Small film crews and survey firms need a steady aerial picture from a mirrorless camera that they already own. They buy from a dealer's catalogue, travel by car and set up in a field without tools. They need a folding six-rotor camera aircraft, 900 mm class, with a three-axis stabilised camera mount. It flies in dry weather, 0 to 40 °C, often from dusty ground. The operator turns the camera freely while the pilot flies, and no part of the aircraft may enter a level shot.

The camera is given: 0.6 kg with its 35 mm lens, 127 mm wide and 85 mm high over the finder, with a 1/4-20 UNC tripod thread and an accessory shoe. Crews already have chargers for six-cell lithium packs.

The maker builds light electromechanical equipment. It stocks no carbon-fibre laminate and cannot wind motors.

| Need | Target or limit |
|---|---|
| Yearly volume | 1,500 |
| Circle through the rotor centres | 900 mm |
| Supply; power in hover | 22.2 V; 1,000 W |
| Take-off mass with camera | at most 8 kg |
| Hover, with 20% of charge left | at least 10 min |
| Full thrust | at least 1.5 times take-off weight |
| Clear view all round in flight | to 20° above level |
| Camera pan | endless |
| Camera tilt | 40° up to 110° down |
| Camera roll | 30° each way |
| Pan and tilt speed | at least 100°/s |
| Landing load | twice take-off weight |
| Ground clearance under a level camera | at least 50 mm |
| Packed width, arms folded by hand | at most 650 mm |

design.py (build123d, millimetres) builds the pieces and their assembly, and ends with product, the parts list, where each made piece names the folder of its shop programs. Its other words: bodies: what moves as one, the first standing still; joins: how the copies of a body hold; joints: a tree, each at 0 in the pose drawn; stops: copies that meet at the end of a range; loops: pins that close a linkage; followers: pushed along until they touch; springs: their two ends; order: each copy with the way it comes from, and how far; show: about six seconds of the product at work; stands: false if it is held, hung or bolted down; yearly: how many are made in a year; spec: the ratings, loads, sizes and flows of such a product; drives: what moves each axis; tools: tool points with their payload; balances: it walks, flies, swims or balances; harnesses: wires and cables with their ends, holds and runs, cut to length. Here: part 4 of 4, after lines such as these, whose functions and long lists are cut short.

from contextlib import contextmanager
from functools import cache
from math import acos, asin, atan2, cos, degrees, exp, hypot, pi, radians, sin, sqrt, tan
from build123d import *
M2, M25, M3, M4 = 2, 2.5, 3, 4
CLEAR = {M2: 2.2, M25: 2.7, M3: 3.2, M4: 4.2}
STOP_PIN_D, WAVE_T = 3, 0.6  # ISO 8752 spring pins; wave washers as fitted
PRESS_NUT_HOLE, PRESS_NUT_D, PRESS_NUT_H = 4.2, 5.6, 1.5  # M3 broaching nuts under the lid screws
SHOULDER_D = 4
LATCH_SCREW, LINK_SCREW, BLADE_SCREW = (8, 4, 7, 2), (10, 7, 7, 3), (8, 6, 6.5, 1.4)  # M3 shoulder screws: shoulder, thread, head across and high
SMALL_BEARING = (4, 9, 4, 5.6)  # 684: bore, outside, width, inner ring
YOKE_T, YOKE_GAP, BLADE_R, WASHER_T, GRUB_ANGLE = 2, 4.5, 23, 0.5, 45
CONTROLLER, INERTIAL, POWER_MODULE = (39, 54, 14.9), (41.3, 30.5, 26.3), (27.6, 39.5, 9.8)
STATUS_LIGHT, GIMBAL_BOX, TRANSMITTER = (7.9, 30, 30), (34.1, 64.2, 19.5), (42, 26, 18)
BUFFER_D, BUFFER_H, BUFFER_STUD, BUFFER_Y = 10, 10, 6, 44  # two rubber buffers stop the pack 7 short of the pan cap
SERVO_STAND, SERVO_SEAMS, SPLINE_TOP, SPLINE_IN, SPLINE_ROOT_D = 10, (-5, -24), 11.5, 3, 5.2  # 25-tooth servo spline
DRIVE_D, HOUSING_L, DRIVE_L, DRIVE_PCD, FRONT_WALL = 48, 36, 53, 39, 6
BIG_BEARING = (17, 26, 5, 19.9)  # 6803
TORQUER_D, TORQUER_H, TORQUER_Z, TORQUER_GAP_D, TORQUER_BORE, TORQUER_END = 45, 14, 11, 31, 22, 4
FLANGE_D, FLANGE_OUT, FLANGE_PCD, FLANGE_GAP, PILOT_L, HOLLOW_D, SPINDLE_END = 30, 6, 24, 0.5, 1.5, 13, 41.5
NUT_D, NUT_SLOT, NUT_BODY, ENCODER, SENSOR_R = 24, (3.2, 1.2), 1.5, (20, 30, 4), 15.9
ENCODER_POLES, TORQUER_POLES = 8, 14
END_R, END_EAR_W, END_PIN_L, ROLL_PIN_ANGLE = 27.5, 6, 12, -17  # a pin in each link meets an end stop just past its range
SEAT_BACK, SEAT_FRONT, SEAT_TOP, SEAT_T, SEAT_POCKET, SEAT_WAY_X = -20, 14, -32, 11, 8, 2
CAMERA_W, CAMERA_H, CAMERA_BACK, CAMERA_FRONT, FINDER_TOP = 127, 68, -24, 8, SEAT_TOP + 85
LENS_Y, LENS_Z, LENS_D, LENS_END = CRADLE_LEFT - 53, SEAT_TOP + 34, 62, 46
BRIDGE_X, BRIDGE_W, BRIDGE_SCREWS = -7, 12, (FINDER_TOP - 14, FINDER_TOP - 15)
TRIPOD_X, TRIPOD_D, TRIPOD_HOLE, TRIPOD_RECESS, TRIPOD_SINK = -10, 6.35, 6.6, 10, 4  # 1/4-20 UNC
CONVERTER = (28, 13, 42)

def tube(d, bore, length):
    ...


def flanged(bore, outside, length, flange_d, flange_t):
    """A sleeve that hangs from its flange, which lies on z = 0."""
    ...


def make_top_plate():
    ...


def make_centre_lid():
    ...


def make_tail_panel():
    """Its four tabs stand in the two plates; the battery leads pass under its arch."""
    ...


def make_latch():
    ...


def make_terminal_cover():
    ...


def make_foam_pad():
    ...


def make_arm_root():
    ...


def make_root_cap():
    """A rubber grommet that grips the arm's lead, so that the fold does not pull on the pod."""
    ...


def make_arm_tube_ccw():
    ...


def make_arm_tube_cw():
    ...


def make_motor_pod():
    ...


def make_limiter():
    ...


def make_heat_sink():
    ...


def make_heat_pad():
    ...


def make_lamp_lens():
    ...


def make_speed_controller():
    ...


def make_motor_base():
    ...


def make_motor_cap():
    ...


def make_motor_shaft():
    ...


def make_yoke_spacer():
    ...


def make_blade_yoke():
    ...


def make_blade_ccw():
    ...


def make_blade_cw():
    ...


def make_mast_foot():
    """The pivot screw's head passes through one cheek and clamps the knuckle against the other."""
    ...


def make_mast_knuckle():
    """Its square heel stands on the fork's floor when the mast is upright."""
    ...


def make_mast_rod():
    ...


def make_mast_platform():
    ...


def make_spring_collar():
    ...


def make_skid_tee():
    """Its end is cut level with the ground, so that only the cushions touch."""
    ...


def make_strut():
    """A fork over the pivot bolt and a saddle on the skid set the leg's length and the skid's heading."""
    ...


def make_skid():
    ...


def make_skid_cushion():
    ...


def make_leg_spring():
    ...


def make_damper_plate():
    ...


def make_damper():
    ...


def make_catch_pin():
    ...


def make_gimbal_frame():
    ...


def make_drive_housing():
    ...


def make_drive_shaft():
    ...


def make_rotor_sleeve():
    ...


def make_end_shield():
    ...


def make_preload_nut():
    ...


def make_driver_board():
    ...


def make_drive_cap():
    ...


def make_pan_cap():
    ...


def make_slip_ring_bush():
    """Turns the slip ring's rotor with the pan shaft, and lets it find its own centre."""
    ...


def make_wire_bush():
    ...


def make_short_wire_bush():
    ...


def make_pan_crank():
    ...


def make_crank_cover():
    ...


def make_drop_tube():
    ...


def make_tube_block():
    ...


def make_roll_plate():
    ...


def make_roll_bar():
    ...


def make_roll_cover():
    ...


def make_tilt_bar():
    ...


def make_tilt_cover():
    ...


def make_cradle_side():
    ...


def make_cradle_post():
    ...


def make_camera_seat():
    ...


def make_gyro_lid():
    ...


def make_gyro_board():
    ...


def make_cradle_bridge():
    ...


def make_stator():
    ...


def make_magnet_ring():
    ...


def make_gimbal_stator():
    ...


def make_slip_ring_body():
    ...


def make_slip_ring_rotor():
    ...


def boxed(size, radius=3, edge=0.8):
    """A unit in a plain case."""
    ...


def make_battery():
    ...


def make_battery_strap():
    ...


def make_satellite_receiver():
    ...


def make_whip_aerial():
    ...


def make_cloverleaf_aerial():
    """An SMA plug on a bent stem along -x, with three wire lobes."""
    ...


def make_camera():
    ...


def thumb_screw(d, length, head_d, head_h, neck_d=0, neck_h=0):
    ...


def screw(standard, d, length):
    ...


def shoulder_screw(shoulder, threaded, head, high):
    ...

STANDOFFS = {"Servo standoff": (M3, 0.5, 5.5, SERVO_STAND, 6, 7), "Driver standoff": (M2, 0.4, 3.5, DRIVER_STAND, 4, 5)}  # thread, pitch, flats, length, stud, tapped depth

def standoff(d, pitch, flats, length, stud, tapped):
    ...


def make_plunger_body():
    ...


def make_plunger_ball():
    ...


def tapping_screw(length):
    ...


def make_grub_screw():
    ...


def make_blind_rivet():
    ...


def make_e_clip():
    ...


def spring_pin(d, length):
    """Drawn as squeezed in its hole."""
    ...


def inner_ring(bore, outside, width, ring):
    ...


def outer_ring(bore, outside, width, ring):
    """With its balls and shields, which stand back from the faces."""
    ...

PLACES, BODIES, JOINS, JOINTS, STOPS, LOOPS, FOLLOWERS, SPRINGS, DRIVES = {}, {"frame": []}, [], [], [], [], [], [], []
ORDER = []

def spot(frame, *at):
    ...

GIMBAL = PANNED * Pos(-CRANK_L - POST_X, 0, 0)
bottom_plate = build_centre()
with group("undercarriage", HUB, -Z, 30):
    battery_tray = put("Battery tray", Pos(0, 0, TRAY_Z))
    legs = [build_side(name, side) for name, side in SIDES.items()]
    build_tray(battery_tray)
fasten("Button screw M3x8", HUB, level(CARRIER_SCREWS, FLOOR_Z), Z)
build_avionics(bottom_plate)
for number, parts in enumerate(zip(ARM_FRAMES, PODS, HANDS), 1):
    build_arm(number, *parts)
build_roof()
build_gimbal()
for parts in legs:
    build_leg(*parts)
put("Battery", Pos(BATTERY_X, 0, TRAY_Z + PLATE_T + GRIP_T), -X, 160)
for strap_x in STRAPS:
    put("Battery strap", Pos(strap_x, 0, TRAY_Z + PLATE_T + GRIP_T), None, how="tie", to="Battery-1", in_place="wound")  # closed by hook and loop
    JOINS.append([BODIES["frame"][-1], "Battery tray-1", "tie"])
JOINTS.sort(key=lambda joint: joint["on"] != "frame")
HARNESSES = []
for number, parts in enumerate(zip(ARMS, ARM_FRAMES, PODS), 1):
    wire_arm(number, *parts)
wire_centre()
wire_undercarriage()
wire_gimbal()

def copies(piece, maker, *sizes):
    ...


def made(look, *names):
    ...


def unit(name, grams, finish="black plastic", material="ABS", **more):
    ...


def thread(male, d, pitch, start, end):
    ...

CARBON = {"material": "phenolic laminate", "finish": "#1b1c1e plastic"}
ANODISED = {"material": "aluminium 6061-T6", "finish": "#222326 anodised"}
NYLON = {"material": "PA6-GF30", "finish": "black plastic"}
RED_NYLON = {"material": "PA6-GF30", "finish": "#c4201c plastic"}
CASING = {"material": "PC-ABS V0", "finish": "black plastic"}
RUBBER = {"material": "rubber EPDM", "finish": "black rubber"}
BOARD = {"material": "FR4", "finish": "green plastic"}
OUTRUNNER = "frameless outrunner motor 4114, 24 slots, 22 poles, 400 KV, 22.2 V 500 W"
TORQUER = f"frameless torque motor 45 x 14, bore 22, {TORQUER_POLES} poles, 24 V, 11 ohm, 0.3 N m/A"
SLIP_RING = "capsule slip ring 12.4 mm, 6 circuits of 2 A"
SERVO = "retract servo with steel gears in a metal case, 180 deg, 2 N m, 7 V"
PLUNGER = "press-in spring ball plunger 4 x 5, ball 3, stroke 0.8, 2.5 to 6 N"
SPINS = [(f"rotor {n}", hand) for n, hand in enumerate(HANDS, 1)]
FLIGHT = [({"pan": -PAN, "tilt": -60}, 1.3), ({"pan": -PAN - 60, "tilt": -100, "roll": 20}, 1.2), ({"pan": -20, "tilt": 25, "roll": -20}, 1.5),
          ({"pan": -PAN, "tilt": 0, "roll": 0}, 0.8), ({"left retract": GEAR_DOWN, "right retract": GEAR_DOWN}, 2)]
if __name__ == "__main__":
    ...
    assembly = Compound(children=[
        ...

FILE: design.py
        *copies("Cloverleaf aerial", make_cloverleaf_aerial),  # Cloverleaf aerial
        *copies("Foam pad", make_foam_pad),  # Foam pad
        *copies("Flight controller", boxed, CONTROLLER),  # Flight controller
        *copies("Inertial unit", boxed, INERTIAL),  # Inertial unit
        *copies("Power module", boxed, POWER_MODULE),  # Power module
        *copies("Status light", boxed, STATUS_LIGHT),  # Status light
        *copies("Front arm root", make_arm_root),  # Front arm root
        *copies("Red arm tube", make_arm_tube_cw),  # Red arm tube
        *copies("Motor pod", make_motor_pod),  # Motor pod
        *copies("Root cap", make_root_cap),  # Root cap
        *copies("Blind rivet", make_blind_rivet),  # Blind rivet
        *copies("Motor base", make_motor_base),  # Motor base
        *copies("Motor bearing outer", outer_ring, *SMALL_BEARING),  # Motor bearing outer
        *copies("Motor bearing inner", inner_ring, *SMALL_BEARING),  # Motor bearing inner
        *copies("Stator", make_stator),  # Stator
        *copies("Motor cap", make_motor_cap),  # Motor cap
        *copies("Motor shaft", make_motor_shaft),  # Motor shaft
        *copies("Magnet ring", make_magnet_ring),  # Magnet ring
        *copies("Shaft clip", make_e_clip),  # Shaft clip
        *copies("Limiter", make_limiter),  # Limiter
        *copies("Speed controller", make_speed_controller),  # Speed controller
        *copies("Heat sink", make_heat_sink),  # Heat sink
        *copies("Heat pad", make_heat_pad),  # Heat pad
        *copies("Lamp lens", make_lamp_lens),  # Lamp lens
        *copies("Tapping screw 2.2x13", tapping_screw, 13),  # Tapping screw 2.2x13
        *copies("Blade yoke", make_blade_yoke),  # Blade yoke

        *copies("Blade screw", shoulder_screw, *BLADE_SCREW),  # Blade screw
        *copies("Yoke spacer", make_yoke_spacer),  # Yoke spacer
        *copies("Friction washer", tube, 8, CLEAR[SHOULDER_D], WASHER_T),  # Friction washer
        *copies("Blade CW", make_blade_cw),  # Blade CW
        *copies("Grub screw", make_grub_screw),  # Grub screw
        *copies("Cap screw M4x35", screw, "ISO4762", M4, 35),  # Cap screw M4x35
        *copies("Arm root", make_arm_root),  # Arm root
        *copies("Arm tube CCW", make_arm_tube_ccw),  # Arm tube CCW
        *copies("Blade CCW", make_blade_ccw),  # Blade CCW
        *copies("Arm tube CW", make_arm_tube_cw),  # Arm tube CW
        *copies("Terminal cover", make_terminal_cover),  # Terminal cover
        *copies("Tail panel", make_tail_panel),  # Tail panel
        *copies("Top plate", make_top_plate),  # Top plate
        *copies("Press nut", flanged, M3, PRESS_NUT_HOLE + 0.04, PRESS_NUT_H, PRESS_NUT_D, PRESS_NUT_H),  # Press nut
        *copies("Centre lid", make_centre_lid),  # Centre lid
        *copies("Mast foot", make_mast_foot),  # Mast foot
        *copies("Button screw M3x10", screw, "ISO7380", M3, 10),  # Button screw M3x10
        *copies("Mast knuckle", make_mast_knuckle),  # Mast knuckle
        *copies("Cap screw M3x16", screw, "ISO4762", M3, 16),  # Cap screw M3x16
        *copies("Mast rod", make_mast_rod),  # Mast rod
        *copies("Mast platform", make_mast_platform),  # Mast platform
        *copies("Satellite receiver", make_satellite_receiver),  # Satellite receiver
        *copies("Latch", make_latch),  # Latch
        *copies("Plunger body", make_plunger_body),  # Plunger body
        *copies("Plunger ball", make_plunger_ball),  # Plunger ball
        *copies("Wave washer", tube, 7, CLEAR[SHOULDER_D], WAVE_T),  # Wave washer
        *copies("Latch screw", shoulder_screw, *LATCH_SCREW),  # Latch screw
        *copies("Whip aerial", make_whip_aerial),  # Whip aerial
        *copies("Gimbal frame", make_gimbal_frame),  # Gimbal frame
        *copies("Damper", make_damper),  # Damper
        *copies("Damper plate", make_damper_plate),  # Damper plate
        *copies("Drive housing", make_drive_housing),  # Drive housing
        *copies("Gimbal stator", make_gimbal_stator),  # Gimbal stator
        *copies("Gimbal bearing outer", outer_ring, *BIG_BEARING),  # Gimbal bearing outer
        *copies("Gimbal bearing inner", inner_ring, *BIG_BEARING),  # Gimbal bearing inner
        *copies("Drive shaft", make_drive_shaft),  # Drive shaft
        *copies("Rotor sleeve", make_rotor_sleeve),  # Rotor sleeve
        *copies("Gimbal rotor", tube, TORQUER_GAP_D - 1, TORQUER_BORE, TORQUER_H),  # Gimbal rotor
        *copies("End shield", make_end_shield),  # End shield
        *copies("Wire bush", make_wire_bush),  # Wire bush
        *copies("Cap screw M2x5", screw, "ISO4762", M2, 5),  # Cap screw M2x5
        *copies("Preload nut", make_preload_nut),  # Preload nut
        *copies("Encoder magnet", tube, ENCODER[1], ENCODER[0], ENCODER[2]),  # Encoder magnet
        *copies("Driver standoff", standoff, *STANDOFFS["Driver standoff"]),  # Driver standoff
        *copies("Driver board", make_driver_board),  # Driver board
        *copies("Slip ring bush", make_slip_ring_bush),  # Slip ring bush
        *copies("Pan cap", make_pan_cap),  # Pan cap
        *copies("Slip ring body", make_slip_ring_body),  # Slip ring body
        *copies("Slip ring rotor", make_slip_ring_rotor),  # Slip ring rotor
        *copies("Tapping screw 2.2x6.5", tapping_screw, 6.5),  # Tapping screw 2.2x6.5
        *copies("Pan crank", make_pan_crank),  # Pan crank
        *copies("Drop tube", make_drop_tube),  # Drop tube
        *copies("Tube block", make_tube_block),  # Tube block
        *copies("Roll plate", make_roll_plate),  # Roll plate
        *copies("Roll bar", make_roll_bar),  # Roll bar
        *copies("Spring pin 3x12", spring_pin, STOP_PIN_D, END_PIN_L),  # Spring pin 3x12
        *copies("Tilt bar", make_tilt_bar),  # Tilt bar
        *copies("Short wire bush", make_short_wire_bush),  # Short wire bush
        *copies("Cradle side", make_cradle_side),  # Cradle side
        *copies("Camera seat", make_camera_seat),  # Camera seat
        *copies("Cradle post", make_cradle_post),  # Cradle post
        *copies("Video converter", boxed, CONVERTER),  # Video converter
        *copies("Gyro board", make_gyro_board),  # Gyro board
        *copies("Cap screw M2x4", screw, "ISO4762", M2, 4),  # Cap screw M2x4
        *copies("Crank cover", make_crank_cover),  # Crank cover
        *copies("Drive cap", make_drive_cap),  # Drive cap
        *copies("Roll cover", make_roll_cover),  # Roll cover
        *copies("Tilt cover", make_tilt_cover),  # Tilt cover
        *copies("Gyro lid", make_gyro_lid),  # Gyro lid
        *copies("Catch pin", make_catch_pin),  # Catch pin
        *copies("Cap screw M2.5x30", screw, "ISO4762", M25, 30),  # Cap screw M2.5x30
        *copies("Camera", make_camera),  # Camera
        *copies("Camera screw", thumb_screw, TRIPOD_D, 12, 20, 3, 9.5, 5.5),  # Camera screw
        *copies("Cradle bridge", make_cradle_bridge),  # Cradle bridge
        *copies("Bridge screw", thumb_screw, M3, 12, 8, 7),  # Bridge screw
        *copies("Shoe screw", thumb_screw, M4, 9, 9, 6),  # Shoe screw
        *copies("Strut", make_strut),  # Strut
        *copies("Spring collar", make_spring_collar),  # Spring collar
        *copies("Skid tee", make_skid_tee),  # Skid tee
        *copies("Skid", make_skid),  # Skid
        *copies("Skid cushion", make_skid_cushion),  # Skid cushion
        *copies("Cap screw M3x10", screw, "ISO4762", M3, 10),  # Cap screw M3x10
        *copies("Leg spring", make_leg_spring),  # Leg spring
        *copies("Battery", make_battery),  # Battery
        *copies("Battery strap", make_battery_strap),  # Battery strap
    ])

product = {
    "name": "Camera hexacopter with three-axis gimbal",
    "yearly": 1500,
    "pieces": {
        **made(CARBON, "Top plate", "Centre lid", "Bottom plate", "Battery tray", "Arm tube CCW", "Arm tube CW", "Mast rod", "Rail", "Strut", "Skid", "Drop tube"),
        **made(ANODISED, "Hinge bracket", "Frame post", "Cover post", "Spring post", "Motor base", "Motor cap", "Yoke spacer", "Blade yoke", "Mast foot", "Mast knuckle",
               "Mast platform", "Rail hanger", "Tray clamp", "Damper bracket", "Leg cheek", "Retract link", "Leg socket", "Spring collar", "Skid tee", "Damper plate",
               "Gimbal frame", "Drive housing", "Rotor sleeve", "End shield", "Pan crank", "Crank cover", "Tube block", "Roll plate", "Roll bar", "Roll cover",
               "Tilt bar", "Tilt cover", "Cradle side", "Cradle post", "Camera seat", "Gyro lid", "Cradle bridge", "Retract crank", "Catch pin", "Tail panel"),
        **made(NYLON, "Arm root", "Motor pod", "Blade CCW", "Blade CW"),
        **made(RED_NYLON, "Latch"),
        **made(CASING, "Terminal cover", "Drive cap", "Pan cap"),
        **made(RUBBER, "Rail cap", "Skid cushion", "Root cap", "Battery pad", "Slip ring bush", "Wire bush", "Short wire bush"),
        **made(BOARD, "Power board", "Speed controller", "Driver board", "Gyro board"),
        "Front arm root": {"folder": "arm_root", **RED_NYLON},
        "Red arm tube": {"folder": "arm_tube_cw", **CARBON, "finish": "#e23312 plastic"},
        "Drive shaft": {"folder": "drive_shaft", **ANODISED, "threads": [thread(True, BIG_BEARING[0], 1, (0, 0, HOUSING_L), (0, 0, SPINDLE_END))]},
        "Preload nut": {"folder": "preload_nut", "material": "brass C360", "finish": "brass", "threads": [thread(False, BIG_BEARING[0], 1, (0, 0, HOUSING_L), (0, 0, SPINDLE_END))]},
        "Motor shaft": {"folder": "motor_shaft", "material": "stainless steel 420", "finish": "stainless steel"},
        "Retract shaft": {"folder": "retract_shaft", "material": "stainless steel 304", "finish": "stainless steel"},
        "Limiter": {"folder": "limiter", "material": "brass C360", "finish": "brass"},
        "Damper": {"folder": "damper", "material": "silicone", "finish": "black rubber"},
        "Heat sink": {"folder": "heat_sink", "material": "aluminium A380", "finish": "dark grey paint"},
        "Heat pad": {"folder": "heat_pad", "material": "silicone", "finish": "grey rubber"},
        "Foam pad": {"folder": "foam_pad", "material": "foam", "finish": "grey rubber"},
        "Lamp lens": {"folder": "lamp_lens", "material": "PC", "finish": "clear"},
        "Leg spring": {"folder": "leg_spring", "material": "stainless steel 304", "finish": "stainless steel"},
        "Stator": unit(OUTRUNNER, 90, "copper", "laminated silicon steel"),
        "Magnet ring": unit(OUTRUNNER, 34, "black paint", "steel ring with neodymium magnets"),
        "Gimbal stator": unit(TORQUER, 100, "copper", "laminated silicon steel"),
        "Gimbal rotor": unit(TORQUER, 35, "nickel", "steel ring with neodymium magnets"),
        "Encoder magnet": unit(f"ring magnet 30 x 20 x 4, bonded NdFeB 0.68 T, epoxy-coated, magnetised laterally with {ENCODER_POLES} poles round its rim", 9.4, "black paint", "bonded neodymium"),
        "Slip ring body": unit(SLIP_RING, 8),
        "Slip ring rotor": unit(SLIP_RING, 3),
        "Servo case": unit(SERVO, 58.8, "aluminium", "aluminium"),
        "Servo output": unit(SERVO, 1.2, "stainless steel", "hardened steel", threads=[thread(False, M3, 0.5, (0, 0, SPLINE_TOP), (0, 0, SPLINE_TOP - 6))]),
        "Shaft bush": unit("flanged composite bush 8 x 10 x 5.5, PTFE lined", 1.7, "zinc steel", "steel"),
        **{name: unit(f"hexagon standoff M{d} x {length} + {stud}, male and female", grams, "nickel", "brass", threads=[thread(True, d, pitch, (0, 0, 0), (0, 0, -stud)), thread(False, d, pitch, (0, 0, length), (0, 0, length - tapped))])
           for (name, (d, pitch, _, length, stud, tapped)), grams in zip(STANDOFFS.items(), (2.2, 0.6))},
        **{f"Spring pin {d}x{length}": unit(f"slotted spring pin ISO 8752 {d} x {length}", grams, "blackened steel", "spring steel") for d, length, grams in ((2, 16, 0.25), (3, 12, 0.4), (3, 40, 1.4))},
        "Plunger body": unit(PLUNGER, 0.25, "stainless steel", "stainless steel"),
        "Plunger ball": unit(PLUNGER, 0.1, "stainless steel", "hardened stainless steel"),
        "Press nut": unit("knurled broaching nut M3 for laminate", 0.3, "zinc steel", "steel", threads=[thread(False, M3, 0.5, (0, 0, PRESS_NUT_H), (0, 0, -PRESS_NUT_H))]),
        "Battery buffer": unit("rubber buffer 10 x 10 with stud M3 x 6", 1.8, "black rubber", "rubber", threads=[thread(True, M3, 0.5, (0, 0, 0), (0, 0, -BUFFER_STUD))]),
        "Battery": unit("lithium polymer battery 6S 22.2 V 12 Ah 15C, with AS150 anti-spark sockets", 1500, "#20242e plastic"),
        "Battery strap": unit("hook-and-loop strap 20 x 400", 6, "#39466a fabric", "fabric"),
        "Flight controller": unit("flight controller with radio receiver, 5 V 5 W", 62, "dark grey paint", "aluminium"),
        "Inertial unit": unit("inertial measurement unit, CAN, 5 V", 74, "aluminium", "aluminium"),
        "Power module": unit("power module, 6S to 5 V 3 A, CAN, with low-voltage warning", 28, "dark grey paint", "aluminium"),
        "Status light": unit("status light, CAN, 5 V", 18, "light grey plastic"),
        "Satellite receiver": unit("satellite receiver with compass, CAN, 5 V", 30, "white plastic"),
        "Whip aerial": unit("whip aerial 2.4 GHz with adhesive foot and lead", 4),
        "Gimbal control box": unit("gimbal control unit, 4S to 12S, fused, 24 V 2 A output", 63, "dark grey paint", "aluminium"),
        "Video transmitter": unit("video transmitter 5.8 GHz, 7 to 26 V", 30, threads=[thread(True, 6.35, 0.706, (-TRANSMITTER[0] / 2, 0, TRANSMITTER[2] / 2), (-TRANSMITTER[0] / 2 - 5.5, 0, TRANSMITTER[2] / 2))]),
        "Cloverleaf aerial": unit("cloverleaf aerial 5.8 GHz, SMA", 9, material="copper", threads=[thread(False, 6.35, 0.706, (0, 0, 0), (-6, 0, 0))]),
        "Video converter": unit("HDMI to analogue video converter, 7 to 26 V", 22),
        "Camera": unit("mirrorless camera with 35 mm lens and shoe nut", 600, material="aluminium",
                       threads=[thread(False, TRIPOD_D, 1.27, (TRIPOD_X, LENS_Y, SEAT_TOP), (TRIPOD_X, LENS_Y, SEAT_TOP + 7)), thread(False, M4, 0.7, (BRIDGE_X, LENS_Y, FINDER_TOP), (BRIDGE_X, LENS_Y, FINDER_TOP - 7))]),
        "Camera screw": unit("camera thumb screw 1/4-20 x 12", 12, "blackened steel", "stainless steel", threads=[thread(True, TRIPOD_D, 1.27, (0, 0, 0), (0, 0, -12))]),
        "Bridge screw": unit("knurled thumb screw M3 x 12, steel thread in an aluminium head 8 x 7", 1.6, "#222326 anodised", "aluminium", threads=[thread(True, M3, 0.5, (0, 0, 0), (0, 0, -12))]),
        "Shoe screw": unit("knurled thumb screw M4 x 9", 3.5, "blackened steel", "stainless steel", threads=[thread(True, M4, 0.7, (0, 0, 0), (0, 0, -9))]),
        **{name: unit(f"{head} shoulder screw 4 x {length}, M3 x {threaded}, class 12.9", grams, "blackened steel", "alloy steel", threads=[thread(True, M3, 0.5, (0, 0, -length), (0, 0, -length - threaded))])
           for name, head, (length, threaded, *_), grams in (("Latch screw", "low-head", LATCH_SCREW, 1.3), ("Link screw", "socket-head", LINK_SCREW, 2), ("Blade screw", "button-head", BLADE_SCREW, 1.3))},
        "Friction washer": unit("PTFE washer 4.2 x 8 x 0.5", 0.04, "white plastic", "PTFE"),
        "Blind rivet": unit("blind rivet 3 x 6, dome, aluminium, grip 1.5 to 3.5", 0.2, "aluminium", "aluminium", set=True),
        "Board spacer": unit("aluminium round spacer M3 x 5, plain, outside 6", 0.3, "aluminium", "aluminium"),
        "Wave washer": unit("light wave spring washer 4.2 x 7, 20 N at 0.5 high, 1.1 free", 0.05, "stainless steel", "spring steel"),
        "Grub screw": unit("set screw M2.5 x 6, flat point", 0.2, "blackened steel", "steel", threads=[thread(True, M25, 0.45, (0, 0, 0), (0, 0, -6))]),
        **{f"{name} bearing {ring}": {"bought": f"BEARING {size}"} for name, size in (("Motor", 684), ("Gimbal", 6803)) for ring in ("inner", "outer")},
        **{name: {"bought": name.replace("Button screw", "ISO7380").replace("Cap screw", "ISO4762")} for name in PLACES if " screw M" in name},
        **{name: {"bought": name.replace("Tapping screw", "TAPPING")} for name in PLACES if name.startswith("Tapping")},
        **{name: {"bought": standard} for name, standard in (("Lock nut M3", "ISO10511 M3"), ("Lock nut M4", "ISO10511 M4"), ("Shaft clip", "DIN6799 3.2"))},
    },
    "bodies": BODIES,
    "joins": JOINS,
    "joints": JOINTS,
    "stops": STOPS,
    "loops": LOOPS,
    "followers": FOLLOWERS,
    "springs": SPRINGS,
    "drives": DRIVES,
    "tools": [{"on": "Camera seat-1", "at": spot(GIMBAL, 0, 0, 0), "payload_kg": 0.6}],
    "harnesses": HARNESSES,
    "order": ORDER,
    "balances": True,
    "stands": False,
    "show": [{"move": {**move, **{rotor: hand * 1080 * k for rotor, hand in SPINS}}, "seconds": seconds, "steady": True} for k, (move, seconds) in enumerate(FLIGHT, 1)],
    "spec": {"grams": 6990, "volts": 22.2, "watts": 1000},  # airframe 3300, flight control 224, gimbal 1363, camera 600, battery 1500
}
